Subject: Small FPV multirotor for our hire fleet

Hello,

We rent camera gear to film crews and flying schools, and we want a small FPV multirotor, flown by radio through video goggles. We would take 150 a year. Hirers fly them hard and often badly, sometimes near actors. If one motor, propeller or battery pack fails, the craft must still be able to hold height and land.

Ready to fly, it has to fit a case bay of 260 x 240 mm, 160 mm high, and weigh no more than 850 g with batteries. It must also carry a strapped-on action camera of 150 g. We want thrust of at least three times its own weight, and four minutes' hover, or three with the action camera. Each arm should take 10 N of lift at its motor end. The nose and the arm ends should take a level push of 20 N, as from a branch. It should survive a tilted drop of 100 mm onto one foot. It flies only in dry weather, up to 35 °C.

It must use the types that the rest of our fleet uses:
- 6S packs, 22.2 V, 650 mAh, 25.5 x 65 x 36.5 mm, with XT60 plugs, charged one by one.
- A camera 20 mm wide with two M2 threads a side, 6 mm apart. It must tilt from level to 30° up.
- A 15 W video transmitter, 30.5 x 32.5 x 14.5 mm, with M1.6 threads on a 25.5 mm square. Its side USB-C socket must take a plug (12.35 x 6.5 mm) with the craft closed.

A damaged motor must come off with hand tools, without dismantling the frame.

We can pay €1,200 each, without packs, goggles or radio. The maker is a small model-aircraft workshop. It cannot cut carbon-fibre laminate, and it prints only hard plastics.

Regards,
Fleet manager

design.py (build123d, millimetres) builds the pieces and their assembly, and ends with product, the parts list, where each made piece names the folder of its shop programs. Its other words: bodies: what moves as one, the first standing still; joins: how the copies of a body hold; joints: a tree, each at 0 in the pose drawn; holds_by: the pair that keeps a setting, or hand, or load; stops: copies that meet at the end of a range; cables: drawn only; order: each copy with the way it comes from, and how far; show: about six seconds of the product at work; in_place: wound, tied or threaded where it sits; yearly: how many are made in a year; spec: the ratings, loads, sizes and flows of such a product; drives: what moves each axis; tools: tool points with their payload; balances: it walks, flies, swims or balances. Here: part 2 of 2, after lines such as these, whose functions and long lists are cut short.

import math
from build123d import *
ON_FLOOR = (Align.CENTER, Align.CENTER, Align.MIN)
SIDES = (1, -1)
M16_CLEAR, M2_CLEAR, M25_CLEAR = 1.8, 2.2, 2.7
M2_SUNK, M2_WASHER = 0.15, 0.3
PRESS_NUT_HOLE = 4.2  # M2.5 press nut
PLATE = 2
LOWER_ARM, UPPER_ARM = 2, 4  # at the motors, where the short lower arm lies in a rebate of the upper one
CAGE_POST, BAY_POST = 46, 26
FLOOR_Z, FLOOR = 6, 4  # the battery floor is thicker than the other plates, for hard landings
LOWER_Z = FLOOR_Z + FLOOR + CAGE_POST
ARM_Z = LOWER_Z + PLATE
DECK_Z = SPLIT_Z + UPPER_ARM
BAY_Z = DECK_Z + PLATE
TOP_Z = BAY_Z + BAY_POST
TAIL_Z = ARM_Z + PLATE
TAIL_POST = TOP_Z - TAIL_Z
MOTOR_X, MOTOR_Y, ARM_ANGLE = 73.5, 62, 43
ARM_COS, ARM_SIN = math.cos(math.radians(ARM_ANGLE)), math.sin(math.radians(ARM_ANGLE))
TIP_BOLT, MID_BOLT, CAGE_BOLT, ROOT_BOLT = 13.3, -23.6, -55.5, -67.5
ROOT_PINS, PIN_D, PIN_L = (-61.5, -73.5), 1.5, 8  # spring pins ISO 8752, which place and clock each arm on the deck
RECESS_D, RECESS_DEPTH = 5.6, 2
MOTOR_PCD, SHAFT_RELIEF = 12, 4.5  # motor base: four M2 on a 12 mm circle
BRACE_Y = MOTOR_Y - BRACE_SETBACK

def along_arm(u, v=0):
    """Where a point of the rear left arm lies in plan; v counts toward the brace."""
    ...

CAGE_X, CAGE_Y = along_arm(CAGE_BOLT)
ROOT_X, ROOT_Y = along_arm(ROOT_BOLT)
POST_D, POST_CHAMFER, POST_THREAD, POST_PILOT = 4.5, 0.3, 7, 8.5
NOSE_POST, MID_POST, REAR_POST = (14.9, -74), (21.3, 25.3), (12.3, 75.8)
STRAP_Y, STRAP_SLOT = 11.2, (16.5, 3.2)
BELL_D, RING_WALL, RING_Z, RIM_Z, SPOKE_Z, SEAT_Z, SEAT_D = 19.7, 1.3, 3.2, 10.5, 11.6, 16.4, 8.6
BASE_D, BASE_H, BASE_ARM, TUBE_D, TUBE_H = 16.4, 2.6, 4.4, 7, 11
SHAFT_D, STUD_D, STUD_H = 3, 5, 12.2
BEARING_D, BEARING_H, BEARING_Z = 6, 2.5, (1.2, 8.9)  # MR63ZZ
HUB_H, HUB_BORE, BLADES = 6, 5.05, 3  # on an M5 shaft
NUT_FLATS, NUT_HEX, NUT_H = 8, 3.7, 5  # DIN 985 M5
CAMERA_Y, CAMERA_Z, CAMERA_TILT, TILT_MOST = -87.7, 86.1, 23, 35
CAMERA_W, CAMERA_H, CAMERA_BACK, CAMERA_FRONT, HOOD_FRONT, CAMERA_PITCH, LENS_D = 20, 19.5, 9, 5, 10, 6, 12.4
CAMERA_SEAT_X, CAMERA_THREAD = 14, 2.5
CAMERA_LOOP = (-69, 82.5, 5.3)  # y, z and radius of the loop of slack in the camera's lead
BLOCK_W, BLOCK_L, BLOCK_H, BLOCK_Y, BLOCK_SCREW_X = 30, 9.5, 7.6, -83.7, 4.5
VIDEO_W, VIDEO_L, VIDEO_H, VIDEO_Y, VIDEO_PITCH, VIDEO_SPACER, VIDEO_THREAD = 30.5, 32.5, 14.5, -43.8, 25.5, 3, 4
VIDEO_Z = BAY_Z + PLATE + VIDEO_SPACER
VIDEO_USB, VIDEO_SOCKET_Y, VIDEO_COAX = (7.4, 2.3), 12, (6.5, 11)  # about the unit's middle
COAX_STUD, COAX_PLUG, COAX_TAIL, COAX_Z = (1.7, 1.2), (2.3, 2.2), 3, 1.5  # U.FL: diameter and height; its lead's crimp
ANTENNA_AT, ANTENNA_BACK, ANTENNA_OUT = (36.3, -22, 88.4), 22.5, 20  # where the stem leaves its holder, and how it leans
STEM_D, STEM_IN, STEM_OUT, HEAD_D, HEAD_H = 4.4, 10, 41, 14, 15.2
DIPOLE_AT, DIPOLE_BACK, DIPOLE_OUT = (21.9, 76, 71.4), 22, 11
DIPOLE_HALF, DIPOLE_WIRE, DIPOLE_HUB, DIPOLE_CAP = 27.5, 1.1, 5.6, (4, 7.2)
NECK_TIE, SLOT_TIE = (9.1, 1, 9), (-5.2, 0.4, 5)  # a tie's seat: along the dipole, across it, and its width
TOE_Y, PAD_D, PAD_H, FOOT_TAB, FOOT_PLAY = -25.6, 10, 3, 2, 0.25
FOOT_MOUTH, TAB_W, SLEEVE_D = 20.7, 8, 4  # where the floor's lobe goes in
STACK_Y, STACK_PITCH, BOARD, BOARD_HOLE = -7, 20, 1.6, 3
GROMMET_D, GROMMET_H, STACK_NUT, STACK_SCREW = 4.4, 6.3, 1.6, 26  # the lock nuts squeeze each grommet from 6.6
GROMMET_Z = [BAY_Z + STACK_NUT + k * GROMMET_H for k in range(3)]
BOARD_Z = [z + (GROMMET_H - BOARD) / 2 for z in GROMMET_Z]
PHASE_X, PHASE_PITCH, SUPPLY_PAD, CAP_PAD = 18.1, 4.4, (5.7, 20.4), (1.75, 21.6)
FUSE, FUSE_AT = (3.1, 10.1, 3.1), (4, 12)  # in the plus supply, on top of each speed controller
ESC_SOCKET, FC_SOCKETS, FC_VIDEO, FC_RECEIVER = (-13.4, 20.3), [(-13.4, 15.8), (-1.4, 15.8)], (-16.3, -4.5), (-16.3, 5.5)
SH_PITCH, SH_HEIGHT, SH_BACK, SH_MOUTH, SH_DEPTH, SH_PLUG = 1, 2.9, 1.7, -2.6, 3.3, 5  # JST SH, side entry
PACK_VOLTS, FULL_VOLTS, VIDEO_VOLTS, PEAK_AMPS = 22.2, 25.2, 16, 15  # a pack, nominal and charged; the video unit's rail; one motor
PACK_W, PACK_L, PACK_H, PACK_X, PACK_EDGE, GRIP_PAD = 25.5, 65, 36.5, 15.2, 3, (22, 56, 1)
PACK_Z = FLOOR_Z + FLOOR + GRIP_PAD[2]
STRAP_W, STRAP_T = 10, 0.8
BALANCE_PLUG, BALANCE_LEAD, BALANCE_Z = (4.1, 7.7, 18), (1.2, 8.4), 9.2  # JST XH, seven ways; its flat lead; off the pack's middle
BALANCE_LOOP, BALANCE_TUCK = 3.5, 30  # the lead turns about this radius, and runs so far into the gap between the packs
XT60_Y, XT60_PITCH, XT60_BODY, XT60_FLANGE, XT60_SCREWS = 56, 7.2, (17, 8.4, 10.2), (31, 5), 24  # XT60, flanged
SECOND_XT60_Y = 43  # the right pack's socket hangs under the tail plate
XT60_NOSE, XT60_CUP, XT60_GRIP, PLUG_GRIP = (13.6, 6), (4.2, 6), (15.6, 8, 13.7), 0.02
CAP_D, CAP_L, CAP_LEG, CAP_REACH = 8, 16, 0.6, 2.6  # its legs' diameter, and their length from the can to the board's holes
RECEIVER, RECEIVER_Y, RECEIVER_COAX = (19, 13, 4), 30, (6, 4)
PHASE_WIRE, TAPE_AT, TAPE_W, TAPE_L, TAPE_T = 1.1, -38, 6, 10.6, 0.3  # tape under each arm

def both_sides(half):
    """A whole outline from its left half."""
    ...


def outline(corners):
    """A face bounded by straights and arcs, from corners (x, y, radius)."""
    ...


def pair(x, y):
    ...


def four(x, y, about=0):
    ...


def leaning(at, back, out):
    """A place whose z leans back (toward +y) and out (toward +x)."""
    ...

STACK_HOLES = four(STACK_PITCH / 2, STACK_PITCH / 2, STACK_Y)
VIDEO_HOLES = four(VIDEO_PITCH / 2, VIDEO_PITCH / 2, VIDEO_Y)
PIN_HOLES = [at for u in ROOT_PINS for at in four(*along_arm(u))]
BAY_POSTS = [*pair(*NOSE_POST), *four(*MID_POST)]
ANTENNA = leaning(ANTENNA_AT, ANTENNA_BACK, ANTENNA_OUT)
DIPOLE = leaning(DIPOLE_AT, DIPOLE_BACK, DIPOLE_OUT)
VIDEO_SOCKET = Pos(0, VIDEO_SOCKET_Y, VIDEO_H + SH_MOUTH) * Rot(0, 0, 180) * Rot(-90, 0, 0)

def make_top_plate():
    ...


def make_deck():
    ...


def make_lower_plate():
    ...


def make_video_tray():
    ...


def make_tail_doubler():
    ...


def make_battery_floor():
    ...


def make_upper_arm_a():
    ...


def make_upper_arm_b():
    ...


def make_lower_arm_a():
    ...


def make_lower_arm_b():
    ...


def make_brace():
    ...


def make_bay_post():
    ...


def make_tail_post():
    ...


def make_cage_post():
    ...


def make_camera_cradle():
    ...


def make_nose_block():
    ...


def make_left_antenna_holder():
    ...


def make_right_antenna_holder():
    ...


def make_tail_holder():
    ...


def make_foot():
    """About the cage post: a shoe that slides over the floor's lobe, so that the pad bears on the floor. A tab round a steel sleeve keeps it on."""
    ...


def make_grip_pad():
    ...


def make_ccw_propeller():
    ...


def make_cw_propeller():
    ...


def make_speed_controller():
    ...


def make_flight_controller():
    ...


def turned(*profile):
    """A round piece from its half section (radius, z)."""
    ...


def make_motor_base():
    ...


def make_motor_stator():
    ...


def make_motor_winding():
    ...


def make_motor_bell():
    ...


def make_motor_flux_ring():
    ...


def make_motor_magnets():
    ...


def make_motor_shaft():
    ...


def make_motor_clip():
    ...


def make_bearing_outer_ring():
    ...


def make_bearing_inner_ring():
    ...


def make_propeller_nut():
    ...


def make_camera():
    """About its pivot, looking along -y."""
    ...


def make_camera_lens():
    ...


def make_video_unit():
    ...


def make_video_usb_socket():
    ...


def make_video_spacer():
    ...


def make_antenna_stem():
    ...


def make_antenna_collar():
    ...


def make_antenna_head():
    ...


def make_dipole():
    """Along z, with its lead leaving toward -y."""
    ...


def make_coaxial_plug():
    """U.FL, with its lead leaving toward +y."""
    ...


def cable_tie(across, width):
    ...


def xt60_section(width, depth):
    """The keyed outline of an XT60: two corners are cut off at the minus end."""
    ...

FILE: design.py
def make_power_socket():
    width, depth, height = XT60_BODY
    cup_d, cup_h = XT60_CUP
    mouth = xt60_section(*XT60_NOSE)
    with BuildPart() as socket:
        with BuildSketch():
            RectangleRounded(XT60_FLANGE[0], depth, 1.2)
        extrude(amount=XT60_FLANGE[1])
        with BuildSketch():
            RectangleRounded(width, depth, 1.2)
        extrude(amount=height)
        with BuildSketch(Plane.XY.offset(height)):
            RectangleRounded(width - 1.4, depth - 1.4, 0.6)
        extrude(amount=-0.6, mode=Mode.SUBTRACT)
        extrude(mouth, 7.5, mode=Mode.SUBTRACT)
        with Locations(*[(x, y, height - 0.6) for x, y in pair(XT60_PITCH / 2, 0)]):
            Cylinder(cup_d / 2, cup_h + 0.6, align=ON_FLOOR)
        with Locations(*[(x, y, height + 1) for x, y in pair(XT60_PITCH / 2, 0)]):
            Cylinder(cup_d / 2 - 0.35, cup_h, align=ON_FLOOR, mode=Mode.SUBTRACT)
        with Locations(*[(x, y, height + cup_h / 2) for x, y in pair(XT60_PITCH / 2 + cup_d / 2, 0)]):
            Box(cup_d, cup_d, cup_h, align=ON_FLOOR, mode=Mode.SUBTRACT)  # the solder cups are half open
        with Locations(*[(x, y, XT60_FLANGE[1]) for x, y in pair(XT60_SCREWS / 2, 0)]):
            CounterBoreHole(1.25, 2.4, 1)  # M2.5
    return socket.part


def make_power_plug():
    """An XT60H: its sheath covers the solder cups, and is ribbed for finger and thumb."""
    width, depth, length = XT60_GRIP
    nose, grip = xt60_section(XT60_NOSE[0] + 2 * PLUG_GRIP, XT60_NOSE[1]), xt60_section(width, depth)
    with BuildPart() as plug:
        extrude(nose, 7.5)
        extrude(grip, -length)
        with BuildSketch(Plane.XZ):
            with Locations(*[at for k in range(4) for at in pair(width / 2, 2 - length + 2.4 * k)]):
                Rectangle(1.4, 1.3)
        extrude(amount=depth, both=True, mode=Mode.SUBTRACT)
    return plug.part


def make_battery_pack():
    with BuildPart() as pack:
        Box(PACK_W, PACK_L, PACK_H, align=ON_FLOOR)
        fillet(pack.edges(), PACK_EDGE)
    return pack.part


def make_balance_plug():
    """With its lead, which leaves the pack's end at y = 0 and is tucked between the packs, out of the propellers' reach."""
    thick, wide = BALANCE_LEAD
    with BuildPart() as plug:
        with BuildSketch():
            with Locations((BALANCE_LOOP, 0)):
                Circle(BALANCE_LOOP + thick / 2)
                Circle(BALANCE_LOOP - thick / 2, mode=Mode.SUBTRACT)
            split(bisect_by=Plane.XZ, keep=Keep.BOTTOM)
            Rectangle(thick, BALANCE_TUCK, align=(Align.CENTER, Align.MAX))
        extrude(amount=wide / 2, both=True)
        with Locations((0, -BALANCE_TUCK)):
            Box(*BALANCE_PLUG, align=(Align.CENTER, Align.MAX, Align.CENTER))
        with BuildSketch(Plane.XZ.offset(BALANCE_TUCK + BALANCE_PLUG[1])):
            with GridLocations(0, 2.5, 1, 7):
                Rectangle(1.2, 1.2)
        extrude(amount=-5, mode=Mode.SUBTRACT)
    return plug.part


def make_wire_tape():
    """Across an arm, over three wires side by side."""
    half, high = 1.6 * PHASE_WIRE, 1.05 * PHASE_WIRE
    under = [(TAPE_L / 2, 0), (half + 0.6, 0), (half, high), (-half, high), (-half - 0.6, 0), (-TAPE_L / 2, 0)]
    with BuildPart() as tape:
        with BuildSketch(Plane.YZ):
            Polygon(*[(y + math.copysign(TAPE_T * 0.6, y) * (abs(y) < TAPE_L / 2), z + TAPE_T) for y, z in under], *under[::-1], align=None)
        extrude(amount=TAPE_W / 2, both=True)
    return tape.part


def make_battery_strap():
    slot, top = CAGE_X - STRAP_SLOT[1] / 2 + 0.05, PACK_Z + PACK_H
    inside = outline(both_sides([(slot, FLOOR_Z, 0.05), (slot, FLOOR_Z + FLOOR + 0.5, 1), (PACK_X + PACK_W / 2 - 0.2, top, PACK_EDGE)]))
    with BuildPart() as strap:
        with BuildSketch(Plane.XZ):
            add(inside)
            offset(amount=STRAP_T)
            add(inside, mode=Mode.SUBTRACT)
        extrude(amount=STRAP_W / 2, both=True)
    return strap.part


def make_capacitor():
    """About the middle of its two holes in the board: the can lies along +y beyond the edge, and the legs on the board's face."""
    r, level = CAP_D / 2, (BOARD + CAP_LEG) / 2
    can = turned((0, 0), (r - 0.5, 0), (r, 0.5), (r, 1.6), (r - 0.4, 2.2), (r, 2.8), (r, CAP_L - 0.5), (r - 0.5, CAP_L), (0, CAP_L))
    with BuildPart() as capacitor:
        with BuildLine() as leg:
            FilletPolyline((CAP_PAD[0], CAP_REACH, level), (CAP_PAD[0], 0, level), (CAP_PAD[0], 0, -level), radius=0.4)
        with BuildSketch(Plane(leg.line @ 0, z_dir=leg.line % 0)):
            Circle(CAP_LEG / 2)
        sweep(path=leg.line)
        mirror(about=Plane.YZ)
        with Locations(Pos(0, CAP_REACH, level) * Rot(-90, 0, 0)):
            add(can)
    return capacitor.part


def make_fuse():
    with BuildPart() as fuse:
        Box(*FUSE, align=ON_FLOOR)
    return fuse.part


def make_receiver():
    with BuildPart() as receiver:
        Box(*RECEIVER, align=ON_FLOOR)
        fillet(receiver.edges(), 1)
        with Locations(*[(x, y, RECEIVER[2]) for x, y in pair(*RECEIVER_COAX)]):
            Cylinder(COAX_STUD[0] / 2, COAX_STUD[1], align=ON_FLOOR)  # the dipoles' sockets
    return receiver.part


def keyed(ways, grip=0):
    """The section of a JST SH plug: its two upper corners are cut away, so that it goes in one way up."""
    w, h = (ways + 1) * SH_PITCH / 2 + grip, SH_HEIGHT / 2
    return outline(both_sides([(w, h - 1, 0.1), (w, h + 0.3, 0.1), (w - 0.7, h + 1, 0.1)]))


def signal_socket(ways, tails=True):
    mouth = keyed(ways)
    with BuildPart() as socket:
        with Locations((0, SH_MOUTH)):
            Box((ways + 2) * SH_PITCH, SH_BACK - SH_MOUTH, SH_HEIGHT, align=(Align.CENTER, Align.MIN, Align.MIN))
        with BuildSketch(Plane.XZ.offset(-SH_MOUTH)):
            add(mouth)
        extrude(amount=-SH_DEPTH, mode=Mode.SUBTRACT)
        if tails:
            with Locations((0, SH_BACK + 0.4)):
                with GridLocations(SH_PITCH, 0, ways, 1):
                    Box(0.2, 0.8, 0.3, align=ON_FLOOR)
    return socket.part


def signal_plug(ways):
    section = keyed(ways, PLUG_GRIP)
    with BuildPart() as plug:
        with BuildSketch(Plane.XZ.offset(-SH_MOUTH - SH_DEPTH)):
            add(section)
        extrude(amount=SH_PLUG)
        with BuildSketch(Plane.XZ.offset(SH_PLUG - SH_MOUTH - SH_DEPTH)):  # ears for a fingernail
            with Locations((0, SH_HEIGHT / 2)):
                Rectangle((ways + 2) * SH_PITCH, 2.4)
        extrude(amount=-1)
    return plug.part


def make_grommet():
    r, waist, flange = GROMMET_D / 2, BOARD_HOLE / 2, (GROMMET_H - BOARD) / 2
    return turned((1.05, 0), (r - 0.3, 0), (r, 0.4), (r, flange), (waist, flange), (waist, flange + BOARD), (r, flange + BOARD),
                  (r, GROMMET_H - 0.4), (r - 0.3, GROMMET_H), (1.05, GROMMET_H))


def make_foot_pad():
    return turned((0, -PAD_H), (4.2, -PAD_H), (PAD_D / 2, 0), (0, 0))


# ======== Standard fasteners

def screw(d, length, head, key, socket_depth):
    """head: the half section from the bearing face up."""
    body = turned((0, -length), (d * 0.38, -length), (d / 2, d * 0.12 - length), *head)
    with BuildPart() as piece:
        add(body)
        with BuildSketch(Plane.XY.offset(head[-1][1])):
            RegularPolygon(key / 2, 6, major_radius=False)
        extrude(amount=-socket_depth, mode=Mode.SUBTRACT)
    return piece.part


def cap_screw(d, length):
    r = {1.6: 1.5, 2: 1.9}[d]
    return screw(d, length, [(d / 2, 0), (r, 0), (r, d * 0.9), (r - 0.15, d), (0, d)], 1.5, d * 0.55)


def button_screw(length):
    return screw(2.5, length, [(1.25, 0), (2.35, 0), (2.35, 0.25), (2.1, 0.65), (1.6, 1.1), (0.95, 1.4), (0, 1.4)], 1.5, 0.9)


def countersunk_screw(length):
    return screw(2, length, [(1, -1.24), (2.24, 0), (0, 0)], 1.3, 0.85)


def make_tapping_screw():
    return turned((0, -6.5), (0.2, -6.5), (1.1, -4.7), (1.1, 0), (2.1, 0), (2.1, 1), (1.4, 1.8), (0, 1.8))


def make_press_nut():
    return turned((1.25, -0.9), (PRESS_NUT_HOLE / 2, -0.9), (PRESS_NUT_HOLE / 2, 0), (3.15, 0), (3.15, 1.5), (1.25, 1.5))


def make_washer():
    return turned((M2_CLEAR / 2, 0), (2.5, 0), (2.5, M2_WASHER), (M2_CLEAR / 2, M2_WASHER))


def make_foot_sleeve():
    return turned((M2_CLEAR / 2, 0), (SLEEVE_D / 2, 0), (SLEEVE_D / 2, FOOT_TAB), (M2_CLEAR / 2, FOOT_TAB))


def make_root_pin():
    r = PIN_D / 2
    tube = turned((r - 0.3, 0), (r - 0.15, 0), (r, 0.35), (r, PIN_L - 0.35), (r - 0.15, PIN_L), (r - 0.3, PIN_L))
    with BuildPart() as pin:
        add(tube)
        Box(0.18, PIN_D, PIN_L, align=(Align.CENTER, Align.MAX, Align.MIN), mode=Mode.SUBTRACT)
    return pin.part


def hex_nut(collar):
    with BuildPart() as nut:
        with BuildSketch():
            RegularPolygon(2, 6, major_radius=False)
        extrude(amount=STACK_NUT)
        if collar:
            with Locations((0, 0, STACK_NUT)):
                Cone(1.9, 1.6, collar, align=ON_FLOOR)
        Hole(1)
    return nut.part


# ======== Places

OVER = Rot(180, 0, 0)
CORNERS = {"front left": (1, -1), "front right": (-1, -1), "rear left": (1, 1), "rear right": (-1, 1)}
ARMS = [Pos(sx * MOTOR_X, sy * MOTOR_Y) * Rot(0, 0, math.degrees(math.atan2(sy * ARM_SIN, sx * ARM_COS))) for sx, sy in CORNERS.values()]
HANDS = [-sx * sy for sx, sy in CORNERS.values()]  # 1: arm A, and both propellers anticlockwise from above; -1: arm B, clockwise
MOTORS = [arm * Pos(0, 0, DECK_Z) for arm in ARMS] + [arm * Pos(0, 0, ARM_Z) * OVER for arm in ARMS]
ROTORS = [f"{corner} {level}" for level in ("upper", "lower") for corner in CORNERS]
BLADE_ANGLES = [-8, -171, 8, -138, 41, -171, 8, -138]
PROPELLERS = [Pos(motor.position.X, motor.position.Y, DECK_Z + SEAT_Z if k < 4 else ARM_Z - SEAT_Z - HUB_H) * Rot(0, 0, angle)
              for k, (motor, angle) in enumerate(zip(MOTORS, BLADE_ANGLES))]
CAMERA = Pos(0, CAMERA_Y, CAMERA_Z) * Rot(-CAMERA_TILT, 0, 0)
ANTENNAS = [ANTENNA, leaning((-ANTENNA_AT[0], *ANTENNA_AT[1:]), ANTENNA_BACK, -ANTENNA_OUT)]
DIPOLES = [DIPOLE, leaning((-DIPOLE_AT[0], *DIPOLE_AT[1:]), DIPOLE_BACK, -DIPOLE_OUT)]
FEET = [Pos(x, y) * Rot(0, 0, 180 * (y > 0)) for x, y in four(CAGE_X, CAGE_Y)]
STACK = [Pos(0, STACK_Y, z) for z in BOARD_Z]
EIGHT_WAYS = [level * Pos(*at, BOARD) * Rot(0, 0, 180) for level, at in zip([*STACK, STACK[2]], [ESC_SOCKET, ESC_SOCKET, *FC_SOCKETS])]
SIX_WAY, FOUR_WAY = [STACK[2] * Pos(*at, BOARD) * Rot(0, 0, -90) for at in (FC_VIDEO, FC_RECEIVER)]
VIDEO, RECEIVER_PLACE = Pos(0, VIDEO_Y, VIDEO_Z), Pos(0, RECEIVER_Y, ARM_Z)
COAX_PLUGS = [*[VIDEO * Pos(x, y, VIDEO_H) for x, y in pair(*VIDEO_COAX)],
              *[RECEIVER_PLACE * Pos(x, y, RECEIVER[2]) * Rot(0, 0, -90 * side) for side, (x, y) in zip(SIDES, pair(*RECEIVER_COAX))]]
CAPACITORS = [level * Pos(0, CAP_PAD[1], BOARD / 2) * Rot(0, turn, 0) for level, turn in zip(STACK, (180, 0))]  # the lower one is soldered from below
FUSES = [level * Pos(*FUSE_AT, BOARD) for level in STACK[:2]]
POWER = [Pos(0, XT60_Y, ARM_Z), Pos(0, SECOND_XT60_Y, LOWER_Z - XT60_FLANGE[1])]
PACK_MIDDLE = PACK_Z + PACK_H / 2
LAYER_BOLTS = [arm * Pos(u, 0) for arm in ARMS for u in (TIP_BOLT, MID_BOLT)] + [Pos(x, y) for x, y in four(MOTOR_X, BRACE_Y)]

if __name__ == "__main__":
    upper_arm_a, upper_arm_b, lower_arm_a, lower_arm_b = make_upper_arm_a(), make_upper_arm_b(), make_lower_arm_a(), make_lower_arm_b()
    brace, bay_post, tail_post, cage_post, foot = make_brace(), make_bay_post(), make_tail_post(), make_cage_post(), make_foot()
    ccw_propeller, cw_propeller, propeller_nut = make_ccw_propeller(), make_cw_propeller(), make_propeller_nut()
    base, stator, winding, bell = make_motor_base(), make_motor_stator(), make_motor_winding(), make_motor_bell()
    flux_ring, magnets, shaft, clip = make_motor_flux_ring(), make_motor_magnets(), make_motor_shaft(), make_motor_clip()
    outer_ring, inner_ring = make_bearing_outer_ring(), make_bearing_inner_ring()
    speed_controller, grommet, capacitor, fuse, spacer = make_speed_controller(), make_grommet(), make_capacitor(), make_fuse(), make_video_spacer()
    power_socket, power_plug, coaxial_plug, root_pin, foot_sleeve = make_power_socket(), make_power_plug(), make_coaxial_plug(), make_root_pin(), make_foot_sleeve()
    neck_tie, slot_tie = cable_tie(*NECK_TIE[1:]), cable_tie(*SLOT_TIE[1:])
    stem, collar, head, dipole = make_antenna_stem(), make_antenna_collar(), make_antenna_head(), make_dipole()
    pack, strap, grip_pad, foot_pad = make_battery_pack(), make_battery_strap(), make_grip_pad(), make_foot_pad()
    balance_plug, wire_tape, washer = make_balance_plug(), make_wire_tape(), make_washer()
    m2x6, m2x8, m2x12, m2x16, stack_screw, m16x10 = *[cap_screw(2, n) for n in (6, 8, 12, 16, STACK_SCREW)], cap_screw(1.6, 10)
    m25x6, m25x12, sunk_m2x4, sunk_m2x6 = button_screw(6), button_screw(12), countersunk_screw(4), countersunk_screw(6)
    tapping_screw, press_nut, stud_nut, stack_nut = make_tapping_screw(), make_press_nut(), hex_nut(0), hex_nut(0.6)
    eight_way_socket, six_way_socket, four_way_socket = [signal_socket(ways) for ways in (8, 6, 4)]
    eight_way_plug, six_way_plug, four_way_plug = [signal_plug(ways) for ways in (8, 6, 4)]
    motor_holes = PolarLocations(MOTOR_PCD / 2, 4, 45).locations
    assembly = Compound(children=[
        Pos(0, 0, DECK_Z) * make_deck(),  # Deck-1
        Pos(0, 0, LOWER_Z) * make_lower_plate(),  # Lower plate-1
        Pos(0, 0, TOP_Z) * make_top_plate(),  # Top plate-1
        Pos(0, 0, FLOOR_Z) * make_battery_floor(),  # Battery floor-1
        Pos(0, 0, BAY_Z) * make_video_tray(),  # Video tray-1
        Pos(0, 0, ARM_Z) * make_tail_doubler(),  # Tail doubler-1
        *[arm * Pos(0, 0, ARM_Z) * upper_arm_a for arm, hand in zip(ARMS, HANDS) if hand > 0],  # Upper arm A
        *[arm * Pos(0, 0, ARM_Z) * upper_arm_b for arm, hand in zip(ARMS, HANDS) if hand < 0],  # Upper arm B
        *[arm * Pos(0, 0, ARM_Z) * lower_arm_a for arm, hand in zip(ARMS, HANDS) if hand > 0],  # Lower arm A
        *[arm * Pos(0, 0, ARM_Z) * lower_arm_b for arm, hand in zip(ARMS, HANDS) if hand < 0],  # Lower arm B
        *[Pos(side * MOTOR_X, 0, ARM_Z) * brace for side in SIDES],  # Brace
        *[Pos(x, y, BAY_Z) * bay_post for x, y in BAY_POSTS],  # Bay post
        *[Pos(x, y, TAIL_Z) * tail_post for x, y in pair(*REAR_POST)],  # Tail post
        *[Pos(x, y, FLOOR_Z + FLOOR) * cage_post for x, y in four(CAGE_X, CAGE_Y)],  # Cage post
        make_camera_cradle(),  # Camera cradle-1
        Pos(0, BLOCK_Y, DECK_Z - BLOCK_H) * make_nose_block(),  # Nose block-1
        make_left_antenna_holder(),  # Left antenna holder-1
        make_right_antenna_holder(),  # Right antenna holder-1
        make_tail_holder(),  # Tail holder-1
        *[place * foot for place in FEET],  # Foot
        *[place * Pos(0, TOE_Y, PAD_H) * foot_pad for place in FEET],  # Foot pad
        *[motor * base for motor in MOTORS],  # Motor base
        *[motor * stator for motor in MOTORS],  # Motor stator
        *[motor * winding for motor in MOTORS],  # Motor winding
        *[motor * Pos(0, 0, z) * outer_ring for motor in MOTORS for z in BEARING_Z],  # Bearing outer ring
        *[motor * Pos(0, 0, z) * inner_ring for motor in MOTORS for z in BEARING_Z],  # Bearing inner ring
        *[motor * bell for motor in MOTORS],  # Motor bell
        *[motor * flux_ring for motor in MOTORS],  # Motor flux ring
        *[motor * magnets for motor in MOTORS],  # Motor magnets
        *[motor * shaft for motor in MOTORS],  # Motor shaft
        *[motor * clip for motor in MOTORS],  # Motor clip
        *[place * ccw_propeller for place, hand in zip(PROPELLERS, HANDS * 2) if hand > 0],  # CCW propeller
        *[place * cw_propeller for place, hand in zip(PROPELLERS, HANDS * 2) if hand < 0],  # CW propeller
        *[motor * Pos(0, 0, SEAT_Z + HUB_H) * propeller_nut for motor in MOTORS],  # Propeller nut
        CAMERA * make_camera(),  # Camera-1
        CAMERA * Pos(0, 3 - HOOD_FRONT, -CAMERA_PITCH / 2) * Rot(90, 0, 0) * make_camera_lens(),  # Camera lens-1
        VIDEO * make_video_unit(),  # Video unit-1
        VIDEO * make_video_usb_socket(),  # Video USB socket-1
        VIDEO * VIDEO_SOCKET * signal_socket(6, tails=False),  # Video lead socket-1
        *[Pos(x, y, BAY_Z + PLATE) * spacer for x, y in VIDEO_HOLES],  # Video spacer
        *[place * stem for place in ANTENNAS],  # Antenna stem
        *[place * collar for place in ANTENNAS],  # Antenna collar
        *[place * head for place in ANTENNAS],  # Antenna head
        *[place * dipole for place in DIPOLES],  # Dipole
        *[place * Pos(0, 0, NECK_TIE[0]) * Rot(0, turn, 0) * neck_tie for place, turn in zip(DIPOLES, (0, 180))],  # Neck tie
        *[place * Pos(0, 0, SLOT_TIE[0]) * Rot(0, turn, 0) * slot_tie for place, turn in zip(DIPOLES, (0, 180))],  # Slot tie
        *[place * coaxial_plug for place in COAX_PLUGS],  # Coaxial plug
        *[level * speed_controller for level in STACK[:2]],  # Speed controller
        STACK[2] * make_flight_controller(),  # Flight controller-1
        *[place * eight_way_socket for place in EIGHT_WAYS],  # Eight-way socket
        *[place * eight_way_plug for place in EIGHT_WAYS],  # Eight-way plug
        SIX_WAY * six_way_socket,  # Six-way socket-1
        *[place * six_way_plug for place in (SIX_WAY, VIDEO * VIDEO_SOCKET)],  # Six-way plug
        FOUR_WAY * four_way_socket,  # Four-way socket-1
        FOUR_WAY * four_way_plug,  # Four-way plug-1
        *[Pos(x, y, z) * grommet for z in GROMMET_Z for x, y in STACK_HOLES],  # Grommet
        *[place * capacitor for place in CAPACITORS],  # Capacitor
        *[place * fuse for place in FUSES],  # Fuse
        RECEIVER_PLACE * make_receiver(),  # Receiver-1
        *[place * power_socket for place in POWER],  # Power socket
        *[place * power_plug for place in POWER],  # Power plug
        *[Pos(side * PACK_X, 0, FLOOR_Z + FLOOR) * grip_pad for side in SIDES],  # Grip pad
        *[Pos(side * PACK_X, 0, PACK_Z) * pack for side in SIDES],  # Battery pack
        *[Pos(0, PACK_L / 2, PACK_MIDDLE) * Rot(0, turn, 0) * Pos(0, 0, -BALANCE_Z) * balance_plug for turn in (0, 180)],  # Balance plug
        *[arm * Pos(TAPE_AT, 0, ARM_Z) * OVER * wire_tape for arm in ARMS],  # Wire tape
        *[Pos(0, side * STRAP_Y, 0) * strap for side in SIDES],  # Battery strap
        *[Pos(x, y, TOP_Z + PLATE) * m2x6 for x, y in BAY_POSTS + pair(*REAR_POST)],  # Top screw
        *[Pos(x, y, DECK_Z) * OVER * m2x6 for x, y in BAY_POSTS],  # Post screw
        *[Pos(x, y, LOWER_Z) * OVER * m2x8 for x, y in pair(*REAR_POST)],  # Tail screw
        *[Pos(x, y, BAY_Z) * m2x16 for x, y in four(CAGE_X, CAGE_Y)],  # Cage screw
        *[Pos(x, y, FLOOR_Z - FOOT_TAB) * foot_sleeve for x, y in four(CAGE_X, CAGE_Y)],  # Foot sleeve
        *[Pos(x, y, FLOOR_Z - FOOT_TAB) * OVER * washer for x, y in four(CAGE_X, CAGE_Y)],  # Foot washer
        *[Pos(x, y, FLOOR_Z - FOOT_TAB - M2_WASHER) * OVER * m2x12 for x, y in four(CAGE_X, CAGE_Y)],  # Foot screw
        *[Pos(x, y, LOWER_Z) * OVER * m25x12 for x, y in four(ROOT_X, ROOT_Y)],  # Root screw
        *[Pos(x, y, BAY_Z - PIN_L) * root_pin for x, y in PIN_HOLES],  # Root pin
        *[Pos(x, y, BAY_Z) * press_nut for x, y in four(ROOT_X, ROOT_Y)],  # Root nut
        *[place * Pos(0, 0, DECK_Z - RECESS_DEPTH) * m25x6 for place in LAYER_BOLTS],  # Arm screw
        *[place * Pos(0, 0, ARM_Z) * OVER * press_nut for place in LAYER_BOLTS],  # Arm nut
        *[motor * hole * Pos(0, 0, M2_SUNK - UPPER_ARM) * OVER * sunk_m2x6 for motor in MOTORS[:4] for hole in motor_holes],  # Upper motor screw
        *[motor * hole * Pos(0, 0, M2_SUNK - LOWER_ARM) * OVER * sunk_m2x4 for motor in MOTORS[4:] for hole in motor_holes],  # Lower motor screw
        *[CAMERA * Pos(side * CAMERA_SEAT_X, 0, z) * Rot(0, side * 90, 0) * m2x6 for side in SIDES for z in (0, -CAMERA_PITCH)],  # Camera screw
        *[Pos(x, y, DECK_Z) * OVER * m16x10 for x, y in VIDEO_HOLES],  # Video screw
        *[Pos(x, y, BAY_Z) * tapping_screw for x, y in pair(BLOCK_SCREW_X, BLOCK_Y + 1.5)],  # Block screw
        *[place * Pos(side * XT60_SCREWS / 2, 0) * m25x6 for place in (Pos(0, XT60_Y, LOWER_Z) * OVER, Pos(0, SECOND_XT60_Y, ARM_Z)) for side in SIDES],  # Socket screw
        *[Pos(x, y, DECK_Z) * OVER * stack_screw for x, y in STACK_HOLES],  # Stack screw
        *[Pos(x, y, BAY_Z) * stud_nut for x, y in STACK_HOLES],  # Stud nut
        *[Pos(x, y, GROMMET_Z[2] + GROMMET_H) * stack_nut for x, y in STACK_HOLES],  # Stack nut
    ])

# ======== Cables
#   22.2 V, 25.2 V charged: two rails, each with its own 6S pack, XT60 and 14 AWG pair. The left pack feeds the upper speed controller, the right
#     pack the lower one: 6.2 A each in a hover, 34 A at the motors' rating, 60 A at the peak. Each board has a 60 A fuse beside its plus supply pad.
#     Each board has 60 V transistors, a 26 V suppressor, and its capacitor soldered in beside the supply pads.
#   Each pack is a stock one, comes out by itself, and is charged by its XT60 and its seven-way balance plug. Packs of this kind have no
#     protection board: the flight controller watches the voltage of each, and the speed controllers report the current.
#     They also report their temperature: when one is hot, the flight controller cuts the climb but leaves the thrust that holds height.
#   Upper motors: the upper speed controller, three 24 AWG wires each. Lower motors: the lower one, likewise. Each bridge has a shunt, whose
#     trip ends the pulse and so holds its motor to 15 A, stalled or not; its processor holds it to 40,000 rpm.
#     Tape holds the lower wires under the arm; the upper ones are stuck on it by a double-sided film that is not drawn
#   Each channel has its own signal in the eight-way lead, and finds the rotor's angle by comparing the idle phase with a star point: no encoders, no brakes.
#   Flight controller, 1 A: from either rail through a diode, by two contacts a pole of each eight-way lead, behind a 2 A fuse on the speed controller.
#   16 V, 1 A: converter on the flight controller, behind a 1.5 A fuse of its own, for the video unit (six-way lead).
#   5 V, 0.3 A: converter on the flight controller, or USB, each through a diode, for the receiver (four-way lead) and the 3.3 V rail.
#   3.3 V: regulator on the flight controller for processor, gyro and barometer; each speed controller has a converter of its own.
#   Video antennas: coaxial leads, plugged onto the video unit. Dipoles: likewise onto the receiver. The camera is sold on its lead to the video unit.
#   Stop: the arming switch or a lost signal ends the motor signals; pulling the two XT60 plugs isolates everything.
SUPPLY_WIRE, SIGNAL_WIRE, COAX, BEND = 3, 0.6, 1.1, 3.3  # bends in diameters


def cable(d, finish, *points):
    return {"d": d, "finish": finish, "through": [["frame", [round(v, 2) for v in point]] for point in points]}


def phase_wire(sx, sy, upper, k):
    """Wire k (-1, 0, 1) of one motor: along the arm, past the bolts at its root, and onto its pad."""
    v, pad_y, pad_z = k * PHASE_WIRE * 1.05, sy * STACK_Y + (1.5 - k) * PHASE_PITCH, BOARD_Z[upper] + BOARD + PHASE_WIRE / 2
    if upper:
        wide = -sy * (RECESS_D / 2 + 1.7 * PHASE_WIRE)  # behind the middle screw's recess, which stays open for the key
        on_arm = [(1 - BASE_D / 2, 0, 1.7), (-11, 0.15 * wide, 1.3), (-17, 0.7 * wide, 0.7), (MID_BOLT, wide, 0.6), (-30, 0.75 * wide, 0.6), (-37, 0.4 * wide, 1.1),
                  (-44, 0.7 + 0.15 * wide, 2.9), (-50, 2.2, 3), (CAGE_BOLT, 4.4, 3.6)]
        inward = [(31.5, (pad_y + 2 * (15 - k)) / 3, BAY_Z + 5.7), (26.5, (3 * pad_y + 15 - k) / 4, pad_z - 0.6)]
    else:
        wide = PRESS_NUT_HOLE / 2 + 2.8 * PHASE_WIRE  # beside the middle screw's nut, clear of the screw's tip
        on_arm = [(1 - BASE_D / 2, 0, 1.7), (-11, 0.15 * wide, 1.5), (-17, 0.7 * wide, 1), (MID_BOLT, wide, 0.7), (-27 - 0.4 * k, 0.8 * wide, 0.65), (-31.5 - 0.45 * k, 0.22 * wide, 0.65),
                  *[(TAPE_AT - k * TAPE_W / 2, 0, 0.6 + 0.05 * k * k) for k in (-1, 0, 1)], (-47, 1.1, 2.6), (-51, 2.5, 3), (CAGE_BOLT, 4.4, 2.8)]
        y = 5 - 1.3 * k
        inward = [(31.6 + 1.2 * k, 12.5 - 0.6 * k, LOWER_Z - 1.1), (30.2 + 1.2 * k, y + 2.3, ARM_Z - 0.8), (29.6 + k, y + 0.5, DECK_Z), (27, (2 * y + pad_y) / 3, pad_z - 1.6)]
    points = [(*along_arm(u, v + aside), DECK_Z + off if upper else ARM_Z - off) for u, aside, off in on_arm] + inward
    points += [(PHASE_X + 3, pad_y, pad_z + 0.1), (PHASE_X, pad_y, pad_z)]
    return cable(PHASE_WIRE, "black rubber", *[(sx * x, sy * y, z) for x, y, z in points])


def lead(d, *corners):
    """A lead of straights and bends."""
    corners, radius = [Vector(corner) for corner in corners], BEND * d
    points = [(corners[0], corners[1] - corners[0])]
    for before, corner, after in zip(corners, corners[1:], corners[2:]):
        back, on = (before - corner).normalized(), (after - corner).normalized()
        half = math.acos(back.dot(on)) / 2
        points += [(corner + back * radius / math.tan(half), -back), (corner + (back + on).normalized() * radius * (1 / math.sin(half) - 1), on - back),
                   (corner + on * radius / math.tan(half), on)]
    points.append((corners[-1], corners[-1] - corners[-2]))
    return {"d": d, "finish": "black rubber", "through": [["frame", [round(v, 3) for v in at], [round(v, 4) for v in way.normalized()]] for at, way in points]}


def point_on(place, x, y, z):
    return (place * Pos(x, y, z)).position


def wires(ways):
    """Across a signal plug."""
    return [(k - (ways - 1) / 2) * SH_PITCH for k in range(ways)]


def plug_end(place, x):
    return point_on(place, x, SH_MOUTH + SH_DEPTH - SH_PLUG, SH_HEIGHT / 2)


def pack_lead(k, pole):
    """From pack k to its plug."""
    end, level = point_on(POWER[k], pole * XT60_PITCH / 2, 0, -XT60_GRIP[2]), PACK_MIDDLE - 2  # low enough for the bend up to the plug
    return lead(SUPPLY_WIRE, (SIDES[k] * (PACK_X + 1.5) + end.X, PACK_L / 2, level), (end.X, end.Y, level), end)


def supply_lead(k, pole):
    """From a cup of socket k, past the capacitors, to its speed controller."""
    start, level = point_on(POWER[k], pole * XT60_PITCH / 2, -XT60_CUP[0] / 2, XT60_BODY[2] + 4), BOARD_Z[1 - k] + BOARD + SUPPLY_WIRE / 2
    x = pole * SUPPLY_PAD[0]
    return lead(SUPPLY_WIRE, start, (x, start.Y - 4.5, start.Z), (x, 22, level), (x, STACK_Y + SUPPLY_PAD[1], level))


def motor_signal(x, start, end, loop):
    """One wire of a straight lead, pin 1 to pin 1, in a loop behind the stack: out, up, and across if its sockets are not in line."""
    start, end = plug_end(start, x), plug_end(end, x)
    across = [(end.X, start.Y + loop, end.Z)] if abs(end.X - start.X) > SH_PITCH else []
    return lead(SIGNAL_WIRE, start, start + (0, loop, 0), (start.X, start.Y + loop, end.Z), *across, end)


def video_wire(x):
    start, end, over = plug_end(SIX_WAY, x), plug_end(VIDEO * VIDEO_SOCKET, x), TOP_Z - 1.8
    return lead(SIGNAL_WIRE, start, start - (2.3, 0, 0), (start.X - 2.3, start.Y, over), (end.X, start.Y, over), (end.X, end.Y, over), end)


def receiver_wire(x):
    """Down behind the phase wires, in under the stack, and over the deck's rear edge to the receiver."""
    start, low, level, face = plug_end(FOUR_WAY, x), BAY_Z + 1, ARM_Z + RECEIVER[2] / 2, RECEIVER_Y - RECEIVER[1] / 2
    out, behind, across = start.X - 3.6 - 0.7 * x, 9.5 + 0.7 * x, -5.4 - x
    return lead(SIGNAL_WIRE, start, (out, start.Y, start.Z), (out, behind, start.Z), (out, behind, low), (across, behind, low), (across, face - 4, low),
                (across, face - 4, level), (across, face, level))


def antenna_lead(k):
    """Down through the holder, round behind its post, and up the video unit's rear wall."""
    start, end, side, low = point_on(ANTENNAS[k], 0, 0, -STEM_IN), point_on(COAX_PLUGS[k], 0, COAX_TAIL, COAX_Z), SIDES[k], BAY_Z + 1.2
    foot, wall = start.X - side * (start.Z - low) * math.tan(math.radians(ANTENNA_OUT)), VIDEO_Y + VIDEO_L / 2 + 1.5
    return lead(COAX, start, (foot, start.Y, low), (side * 23.5, -21, low), (side * 16, -21.3, low), (end.X, wall, low), (end.X, wall, end.Z), end)


def dipole_lead(k):
    end, side = point_on(COAX_PLUGS[2 + k], 0, COAX_TAIL, COAX_Z), SIDES[k]
    return lead(COAX, *[point_on(DIPOLES[k], 0, -DIPOLE_HUB / 2 - out, 0) for out in (3, 8.5)], (side * 13.4, 60, 66), (side * 13.4, end.Y, end.Z - 0.2), end)


camera_loop = [point_on(Pos(0.5 + 2.5 * turn / 360, *CAMERA_LOOP[:2]) * Rot(turn, 0, 0), 0, 0, -CAMERA_LOOP[2]) for turn in range(0, 361, 30)]
camera_lead = cable(COAX, "black rubber", point_on(CAMERA, 0, CAMERA_BACK, -3), point_on(CAMERA, 0.4, CAMERA_BACK + 3, -3), (0.5, -73, 77.3), *camera_loop, (3, -64, 77.8),
                    (3, VIDEO_Y - VIDEO_L / 2, 78))
for point in camera_lead["through"][:2]:
    point[0] = "camera"

cables = [
    *[phase_wire(sx, sy, upper, k) for upper in (1, 0) for sx, sy in CORNERS.values() for k in (-1, 0, 1)],
    *[wire(k, pole) for wire in (pack_lead, supply_lead) for k in (0, 1) for pole in SIDES],
    *[motor_signal(x, EIGHT_WAYS[1], EIGHT_WAYS[2], 5) for x in wires(8)],
    *[motor_signal(x, EIGHT_WAYS[0], EIGHT_WAYS[3], 9.5 - 0.7 * x) for x in wires(8)],
    *[video_wire(x) for x in wires(6)], *[receiver_wire(x) for x in wires(4)],
    camera_lead, *[wire(k) for wire in (antenna_lead, dipole_lead) for k in (0, 1)],
]

# ======== The product

CARBON = {"material": "phenolic laminate", "finish": "#3c3d40 plastic"}
RED_PRINT = {"material": "PA12", "finish": "#f23a44 plastic"}
RED_POST = {"material": "aluminium 6061-T6", "finish": "#d8202c anodised"}
MOTOR = f"brushless outrunner motor 1506, 2700 KV, shaft M5, for 6S, {FULL_VOLTS} V {PEAK_AMPS} A"
CAMERA_UNIT, VIDEO_UNIT, VIDEO_ANTENNA = "FPV camera module 20 mm", "digital video transmitter 7.4 to 26.4 V 15 W", "video antenna 5.8 GHz with coaxial lead"
PACK = "lithium polymer pack 6S 22.2 V 650 mAh 100C with 14 AWG leads and seven-way balance lead"
BLUE, BLACK, YELLOW = "#5a9be0 anodised", "#1d1d1f plastic", "#f0b019 plastic"


def thread(d, pitch, start, end, male=False):
    return {"male": male, "d": d, "pitch": pitch, "from": list(start), "to": list(end)}


def post_threads(length):
    return [thread(2, 0.4, (0, 0, 0), (0, 0, POST_THREAD)), thread(2, 0.4, (0, 0, length), (0, 0, length - POST_THREAD))]


def unit(name, material, finish, grams, **more):
    return {"bought": name, "material": material, "finish": finish, "grams": grams, **more}


def copies(name, *numbers):
    return [f"{name}-{n}" for n in numbers]


def every(name, count):
    return copies(name, *range(1, count + 1))


def fastener(size):
    return {"bought": size, "finish": "blackened steel"}


def motor_copies(n):
    """The fixed and the turning copies of motor n."""
    return ([f"Motor {part}-{n}" for part in ("base", "stator", "winding")] + copies("Bearing outer ring", 2 * n - 1, 2 * n),
            [f"Motor {part}-{n}" for part in ("bell", "flux ring", "magnets", "shaft", "clip")] + copies("Bearing inner ring", 2 * n - 1, 2 * n))


def handed(k, a, b):
    """The copy at place k of a piece that comes in two hands."""
    hands = HANDS * 2
    return f"{a if hands[k] > 0 else b}-{hands[:k + 1].count(hands[k])}"


def put(names, way, travel):
    return {"put": [names] if isinstance(names, str) else names, "from": [round(v, 4) for v in way], "travel": travel}


UP, DOWN = (0, 0, 1), (0, 0, -1)


def arm_steps(k):
    """Each motor onto its arm, the two arms together, and the whole onto its pins in the deck, which hold it from then on."""
    screws = range(4 * k + 1, 4 * k + 5)
    return [{"group": f"arm {k + 1}", "steps": [
        {"put": [UPPER_ARMS[k]]}, put(sum(motor_copies(k + 1), []), UP, 10), put(copies("Upper motor screw", *screws), DOWN, 10),
        {"group": f"lower motor {k + 1}", "steps": [{"put": [LOWER_ARMS[k]]}, put(copies("Arm nut", 2 * k + 1, 2 * k + 2), DOWN, 5),
                                                    put(sum(motor_copies(k + 5), []), DOWN, 10), put(copies("Lower motor screw", *screws), UP, 10)]},
        put(f"@lower motor {k + 1}", DOWN, 10), put(copies("Arm screw", 2 * k + 1, 2 * k + 2), UP, 10), put(f"Wire tape-{k + 1}", DOWN, 5)]}, put(f"@arm {k + 1}", DOWN, 40)]


def board_steps(name, k):
    """A board takes its sockets, capacitor and grommets, and goes onto the stack's screws."""
    steps = [put(f"{ways} socket-{n}", UP, 5) for ways, n, _, host in SOCKETS if host == name] + [put(f"Fuse-{k + 1}", UP, 5) for _ in FUSES[k:k + 1]]
    steps += [put(f"Capacitor-{k + 1}", Plane(place).z_dir, 5) for place in CAPACITORS[k:k + 1]]
    return [{"group": f"board {k + 1}", "steps": [{"put": [name]}, *steps, put(copies("Grommet", *range(4 * k + 1, 4 * k + 5)), UP, 8)]}, put(f"@board {k + 1}", UP, 30)]


def antenna_steps(n, holder):
    return [{"group": f"antenna {n}", "steps": [{"put": [holder]}, put([f"Antenna {part}-{n}" for part in ("stem", "collar", "head")], Plane(ANTENNAS[n - 1]).z_dir, 15)]},
            put(f"@antenna {n}", UP, 25)]


def spin(turns):
    return {name: 360 * turns * hand for name, hand in zip(ROTORS, HANDS * 2)}


BOARDS = [*every("Speed controller", 2), "Flight controller-1"]
SOCKETS = [*[("Eight-way", k + 1, place, BOARDS[min(k, 2)]) for k, place in enumerate(EIGHT_WAYS)], ("Six-way", 1, SIX_WAY, BOARDS[2]), ("Four-way", 1, FOUR_WAY, BOARDS[2])]
HOLDERS = ["Left antenna holder-1", "Right antenna holder-1"]
PROPELLER_COPIES = [handed(k, "CCW propeller", "CW propeller") for k in range(8)]
UPPER_ARMS, LOWER_ARMS = [[handed(k, f"{level} arm A", f"{level} arm B") for k in range(4)] for level in ("Upper", "Lower")]

product = {
    "name": "Coaxial eight-motor FPV multirotor",
    "yearly": 150,
    "pieces": {
        **{name: {"folder": name.lower().replace(" ", "_"), **kind} for kind, names in (
            (CARBON, ["Deck", "Lower plate", "Top plate", "Battery floor", "Video tray", "Tail doubler", "Upper arm A", "Upper arm B", "Lower arm A", "Lower arm B", "Brace"]),
            (RED_PRINT, ["Camera cradle", "Nose block", "Left antenna holder", "Right antenna holder", "Tail holder", "Foot"]),
            ({"material": "FR4", "finish": "black plastic"}, ["Speed controller", "Flight controller"]),
            ({"material": "rubber CR", "finish": "black rubber"}, ["Grip pad"])) for name in names},
        "Bay post": {"folder": "bay_post", **RED_POST, "threads": post_threads(BAY_POST)},
        "Tail post": {"folder": "tail_post", **RED_POST, "threads": post_threads(TAIL_POST)},
        "Cage post": {"folder": "cage_post", **RED_POST, "threads": post_threads(CAGE_POST)},
        "Motor base": unit(MOTOR, "aluminium 7075", "black anodised", 1.1, threads=[
            thread(2, 0.4, hole.position, hole.position + (0, 0, BASE_H)) for hole in PolarLocations(MOTOR_PCD / 2, 4, 45).locations]),
        "Motor stator": unit(MOTOR, "silicon steel", "steel", 3.9),
        "Motor winding": unit(MOTOR, "copper", "copper", 2),
        "Bearing outer ring": unit(MOTOR, "bearing steel", "steel", 0.2),
        "Bearing inner ring": unit(MOTOR, "bearing steel", "steel", 0.1),
        "Motor bell": unit(MOTOR, "aluminium 7075", BLUE, 1.5),
        "Motor flux ring": unit(MOTOR, "steel", BLUE, 4.2),
        "Motor magnets": unit(MOTOR, "neodymium N52H", "nickel", 1.9),
        "Motor shaft": unit(MOTOR, "titanium", BLUE, 1.5, threads=[thread(STUD_D, 0.8, (0, 0, SEAT_Z + 3), (0, 0, SEAT_Z + STUD_H), True)]),
        "Motor clip": unit(MOTOR, "spring steel", "blackened steel", 0.03),
        **{f"{hand} propeller": unit(f"three-blade propeller 3.3 inch, bore 5, {hand}, balanced", "PC", "#b9babd plastic", 1) for hand in ("CCW", "CW")},
        "Propeller nut": unit("aluminium nylon-insert lock nut M5, DIN 985", "aluminium 7075", BLUE, 0.45, threads=[thread(STUD_D, 0.8, (0, 0, 0), (0, 0, NUT_H))]),
        "Camera": unit(CAMERA_UNIT, "aluminium", "#29292b paint", 7.8, threads=[
            thread(2, 0.4, (side * CAMERA_W / 2, 0, z), (side * (CAMERA_W / 2 - CAMERA_THREAD), 0, z)) for side in SIDES for z in (0, -CAMERA_PITCH)]),
        "Camera lens": unit(CAMERA_UNIT, "glass", "#111114 plastic", 0.5),
        "Video unit": unit(VIDEO_UNIT, "aluminium", "#242426 paint", 27.5, threads=[
            thread(1.6, 0.35, (x, y, 0), (x, y, VIDEO_THREAD)) for x, y in four(VIDEO_PITCH / 2, VIDEO_PITCH / 2)]),
        "Video USB socket": unit(VIDEO_UNIT, "stainless steel", "stainless steel", 0.5),
        "Video lead socket": unit(VIDEO_UNIT, "PA6", "#e8e4d8 plastic", 0.1),
        "Video spacer": unit("nylon spacer 1.8 x 3.6 x 3", "PA6", BLACK, 0.03),
        "Antenna stem": unit(VIDEO_ANTENNA, "TPE", "#38383a plastic", 1.6),
        "Antenna collar": unit(VIDEO_ANTENNA, "brass", "chrome", 0.5),
        "Antenna head": unit(VIDEO_ANTENNA, "PC", "#4a94d8 plastic", 1.8),
        "Dipole": unit("receiver dipole aerial 2.4 GHz with coaxial lead", "TPE", "#38383a plastic", 1.2),
        **{name: unit("cable tie 2.5 x 100, nylon, 80 N", "PA6", RED_PRINT["finish"], 0.1, flexible=True) for name in ("Neck tie", "Slot tie")},
        "Coaxial plug": unit("U.FL plug, crimped on its coaxial lead", "brass", "gold", 0.03),
        "Receiver": unit("diversity radio receiver 2.4 GHz, 5 V 0.1 A, sleeved", "FR4", BLACK, 2),
        "Capacitor": unit("low-ESR electrolytic capacitor 470 uF 35 V, 8 x 16", "aluminium", BLACK, 1.4),
        "Fuse": unit("surface-mounted fuse 10.1 x 3.1 x 3.1, 60 A, for 32 V or more", "FR4", "#e8e4d8 plastic", 0.4),
        **{f"{name} {part}": unit(f"JST SH {part}, {ways} ways at 1 mm, 50 V 1 A", "PA6", "#e8e4d8 plastic", ways * 0.015)
           for name, ways in (("Eight-way", 8), ("Six-way", 6), ("Four-way", 4)) for part in ("socket", "plug")},
        "Grommet": unit("silicone damping grommet M2 x 6.6, for a 3 mm hole in a 1.6 mm board", "silicone", "#8a8a8e rubber", 0.07),
        "Power socket": unit("flanged XT60 panel connector, male, 60 A, with two M2.5 brass inserts", "PA6", YELLOW, 5, threads=[
            thread(2.5, 0.45, (x, y, 0), (x, y, XT60_FLANGE[1] - 1)) for x, y in pair(XT60_SCREWS / 2, 0)]),
        "Power plug": unit("XT60H plug with grip sheath, female, 60 A", "PA6", YELLOW, 4.5),
        "Battery pack": unit(PACK, "lithium polymer", "#333335 plastic", 124),
        "Balance plug": unit(PACK, "PA6", "#e8e4d8 plastic", 1),
        "Root pin": unit("slotted spring pin ISO 8752 1.5 x 8, heavy duty, 1.58 kN", "spring steel", "blackened steel", 0.066, flexible=True),
        "Foot sleeve": unit("steel spacer sleeve 2.2 x 4 x 2", "stainless steel", "stainless steel", 0.14),
        "Wire tape": unit("self-adhesive cloth tape 6 mm", "fabric", "#2a2a2c fabric", 0.03),
        "Camera screw": unit("socket cap screw M2 x 6 with a nylon thread lock patch", "steel", "#77777a steel", 0.25, threads=[thread(2, 0.4, (0, 0, 0), (0, 0, -6), True)]),
        "Battery strap": unit("hook-and-loop battery strap 10 x 250", "fabric", "#2a2a2c fabric", 2.5, flexible=True),
        "Stack screw": unit(f"socket cap screw M2 x {STACK_SCREW}, threaded to the head", "steel", "blackened steel", 0.6, threads=[thread(2, 0.4, (0, 0, 0), (0, 0, -STACK_SCREW), True)]),
        "Foot pad": {"bought": "FOOT 10x3", "finish": "black rubber"},
        **{name: {"bought": size, "finish": "#77777a steel"} for name, size in (("Top screw", "ISO4762 M2x6"), ("Cage screw", "ISO4762 M2x16"))},
        # Every screw that ends in metal without a lock nut goes in with thread locker, which has no join here
        **{name: fastener(size) for name, size in (
            ("Post screw", "ISO4762 M2x6"), ("Tail screw", "ISO4762 M2x8"), ("Foot screw", "ISO4762 M2x12"), ("Foot washer", "ISO7089 M2"),
            ("Video screw", "ISO4762 M1.6x10"), ("Root screw", "ISO7380 M2.5x12"), ("Arm screw", "ISO7380 M2.5x6"), ("Socket screw", "ISO7380 M2.5x6"),
            ("Upper motor screw", "ISO10642 M2x6"), ("Lower motor screw", "ISO10642 M2x4"), ("Block screw", "TAPPING 2.2x6.5"),
            ("Root nut", "CLINCH M2.5"), ("Arm nut", "CLINCH M2.5"), ("Stud nut", "ISO4032 M2"), ("Stack nut", "ISO10511 M2"))},
    },
    "bodies": {
        "frame": ["Deck-1"],
        **{f"{name} rotor": motor_copies(k + 1)[1] + [PROPELLER_COPIES[k], f"Propeller nut-{k + 1}"] for k, name in enumerate(ROTORS)},
        "camera": ["Camera-1", "Camera lens-1", *every("Camera screw", 4)],
    },
    "joins": [
        *[[nut, "Deck-1", "press"] for nut in every("Root nut", 4)],  # in laminate the nuts are the broaching kind, with a knurled shank
        *[[f"Arm nut-{k + 1}", holder, "press"] for k, holder in enumerate([arm for arm in LOWER_ARMS for _ in range(2)] + copies("Brace", 1, 2, 1, 2))],
        *[[pin, gripped, "press"] for pin, arm in zip(every("Root pin", 8), UPPER_ARMS * 2) for gripped in ("Deck-1", arm)],
        *[[holder, f"Bay post-{k + 1}", "press"] for k, holder in enumerate(["Camera cradle-1"] * 2 + HOLDERS)],
        *[[f"Antenna stem-{k + 1}", holder, "press"] for k, holder in enumerate(HOLDERS)],
        *[[gripped, "Tail holder-1", "press"] for gripped in every("Dipole", 2) + every("Tail post", 2)],
        *[[f"{tie}-{n}", held, "tie"] for tie in ("Neck tie", "Slot tie") for n in (1, 2) for held in ("Tail holder-1", f"Dipole-{n}")],
        *[[f"Foot pad-{n}", f"Foot-{n}", "glue"] for n in range(1, 5)],
        *[[f"Wire tape-{k + 1}", arm, "glue"] for k, arm in enumerate(UPPER_ARMS)],
        ["Receiver-1", "Lower plate-1", "glue"],  # double-sided foam tape
        *[[f"Capacitor-{n}", f"Speed controller-{n}", "solder"] for n in (1, 2)],  # and a bead of silicone to the board's edge
        *[[f"Fuse-{n}", f"Speed controller-{n}", "solder"] for n in (1, 2)],
        *[[pad, "Battery floor-1", "glue"] for pad in every("Grip pad", 2)],
        *[[strap, held, "tie"] for strap in every("Battery strap", 2) for held in ("Battery floor-1", *every("Battery pack", 2))],  # hook and loop
        *[[f"Power plug-{n}", f"Power socket-{n}", "press"] for n in (1, 2)],  # all plugs are held by their sprung contacts and come off by hand
        *[[plug, host, "press"] for plug, host in zip(["Six-way plug-2", *every("Coaxial plug", 4)], ["Video lead socket-1", "Video unit-1", "Video unit-1", "Receiver-1", "Receiver-1"])],
        *[join for ways, n, _, host in SOCKETS for join in ([f"{ways} socket-{n}", host, "solder"], [f"{ways} plug-{n}", f"{ways} socket-{n}", "press"])],
    ],
    "joints": [
        *[{"name": name, "type": "hinge", "on": "frame", "moves": f"{name} rotor", "at": list(motor.position), "axis": UP} for name, motor in zip(ROTORS, MOTORS)],
        {"name": "camera tilt", "type": "hinge", "on": "frame", "moves": "camera", "at": [0, CAMERA_Y, CAMERA_Z], "axis": [-1, 0, 0],
         "range": [-CAMERA_TILT, TILT_MOST - CAMERA_TILT], "holds_by": ["Camera screw-1", "Camera cradle-1"]},
    ],
    "stops": [{"joint": "camera tilt", "at": end, "between": ["Camera screw-2", "Camera cradle-1"]} for end in (-CAMERA_TILT, TILT_MOST - CAMERA_TILT)],
    # 2700 rpm/V gives 3.5 mN m/A: 8.5 A for good, and 15 A at the peak. At 40,000 rpm and 12 A the upper propeller lifts
    # 3.9 N and the lower one, in its wake, about 3 N: 28 N in all for 7.6 N of weight. It hovers at 21,000 rpm, for about five minutes.
    "drives": [{"joint": name, "by": [f"Motor stator-{k + 1}", f"Motor magnets-{k + 1}"], "rated": 0.03, "peak": 0.053, "speed": 240000, "brake": False}
               for k, name in enumerate(ROTORS)],
    "tools": [{"on": "Top plate-1", "at": [0, -15, TOP_Z + PLATE], "payload_kg": 0.15}],  # an action camera, strapped on
    "balances": True,  # it flies
    "cables": cables,
    "order": [
        {"put": ["Deck-1"]}, put(every("Root nut", 4), UP, 5), put(every("Root pin", 8), DOWN, 5),
        put(every("Stack screw", 4), DOWN, 30), put(every("Stud nut", 4), UP, 30),
        put("Nose block-1", DOWN, 10), put(every("Block screw", 2), UP, 10),
        put("Video tray-1", UP, 10), put(every("Video spacer", 4), UP, 10), put(["Video unit-1", "Video USB socket-1", "Video lead socket-1"], UP, 30), put(every("Video screw", 4), DOWN, 15),
        put(every("Bay post", 6), UP, 30), put(every("Post screw", 6), DOWN, 10),
        *[step for k in range(4) for step in arm_steps(k)],
        {"group": "tail", "steps": [{"put": ["Lower plate-1"]}, put("Power socket-1", UP, 10), put(copies("Socket screw", 1, 2), DOWN, 10),
                                    put("Power socket-2", DOWN, 15), put(copies("Socket screw", 3, 4), UP, 10), put("Tail doubler-1", UP, 10),
                                    put(every("Tail post", 2), UP, 10), put(every("Tail screw", 2), DOWN, 10), put("Receiver-1", UP, 15)]},
        put("@tail", DOWN, 60), put(every("Root screw", 4), DOWN, 15), put(every("Cage post", 4), DOWN, 30), put(every("Cage screw", 4), UP, 20),
        *[step for n in (1, 2) for step in ({"group": f"brace {n}", "steps": [{"put": [f"Brace-{n}"]}, put(copies("Arm nut", 8 + n, 10 + n), DOWN, 5)]}, put(f"@brace {n}", DOWN, 40))],
        put(copies("Arm screw", 9, 10, 11, 12), UP, 10),
        # Each speed controller's wires are soldered before the next board goes on; the order has no step for wires
        *[step for k, name in enumerate(BOARDS) for step in board_steps(name, k)], put(every("Stack nut", 4), UP, 10),
        *[put(f"{ways} plug-{n}", -Plane(place).y_dir, 6) for ways, n, place, _ in SOCKETS], put("Six-way plug-2", UP, 6),
        put("Camera cradle-1", UP, 30), put(["Camera-1", "Camera lens-1"], UP, 30),
        put(copies("Camera screw", 1, 2), (1, 0, 0), 10), put(copies("Camera screw", 3, 4), (-1, 0, 0), 10),
        *[step for k, holder in enumerate(HOLDERS) for step in antenna_steps(k + 1, holder)],
        {"group": "aerials", "steps": [{"put": ["Tail holder-1"]}, *[put(f"Dipole-{k + 1}", -Plane(place).y_dir, 10) for k, place in enumerate(DIPOLES)],
                                       {"put": every("Neck tie", 2) + every("Slot tie", 2), "in_place": "tied"}]},
        put("@aerials", UP, 50), put(every("Coaxial plug", 4), UP, 5),
        put("Top plate-1", UP, 60), put(every("Top screw", 8), UP, 10),
        {"group": "floor", "steps": [{"put": ["Battery floor-1"]}, put(every("Grip pad", 2), UP, 5)]}, put("@floor", DOWN, 10),
        put(copies("Foot", 1, 2), (0, -1, 0), 25), put(copies("Foot", 3, 4), (0, 1, 0), 25), put(every("Foot sleeve", 4), DOWN, 5),
        put(every("Foot washer", 4), DOWN, 5), put(every("Foot screw", 4), DOWN, 15), put(every("Foot pad", 4), DOWN, 5),
        *[{"put": [f"Battery pack-{n}", f"Balance plug-{n}"], "path": [[0, 0, 3], [0, -100, 0]]} for n in (1, 2)],
        {"put": every("Battery strap", 2), "in_place": "wound"},
        put(PROPELLER_COPIES[:4], UP, 15), put(copies("Propeller nut", 1, 2, 3, 4), UP, 10),
        *[{"put": [name], "path": [[0, 0, -15], [sx * 60, 0, 0]]} for name, (sx, _) in zip(PROPELLER_COPIES[4:], CORNERS.values())],
        put(copies("Propeller nut", 5, 6, 7, 8), DOWN, 10),
        put(every("Power plug", 2), DOWN, 12),
    ],
    "show": [{"move": {"camera tilt": -CAMERA_TILT}, "seconds": 0.8}, {"move": {"camera tilt": TILT_MOST - CAMERA_TILT}, "seconds": 1},
             {"move": spin(1), "seconds": 1.2}, {"move": spin(9), "seconds": 3, "steady": True}],
    # Each arm is rated for 10 N, above its pair's full thrust; the right arms mirror the left ones.
    "spec": {"grams": 770, "volts": PACK_VOLTS, "loads": [{"on": f"Motor base-{n}", "newtons": 10, "way": UP} for n in (1, 3)]},
}
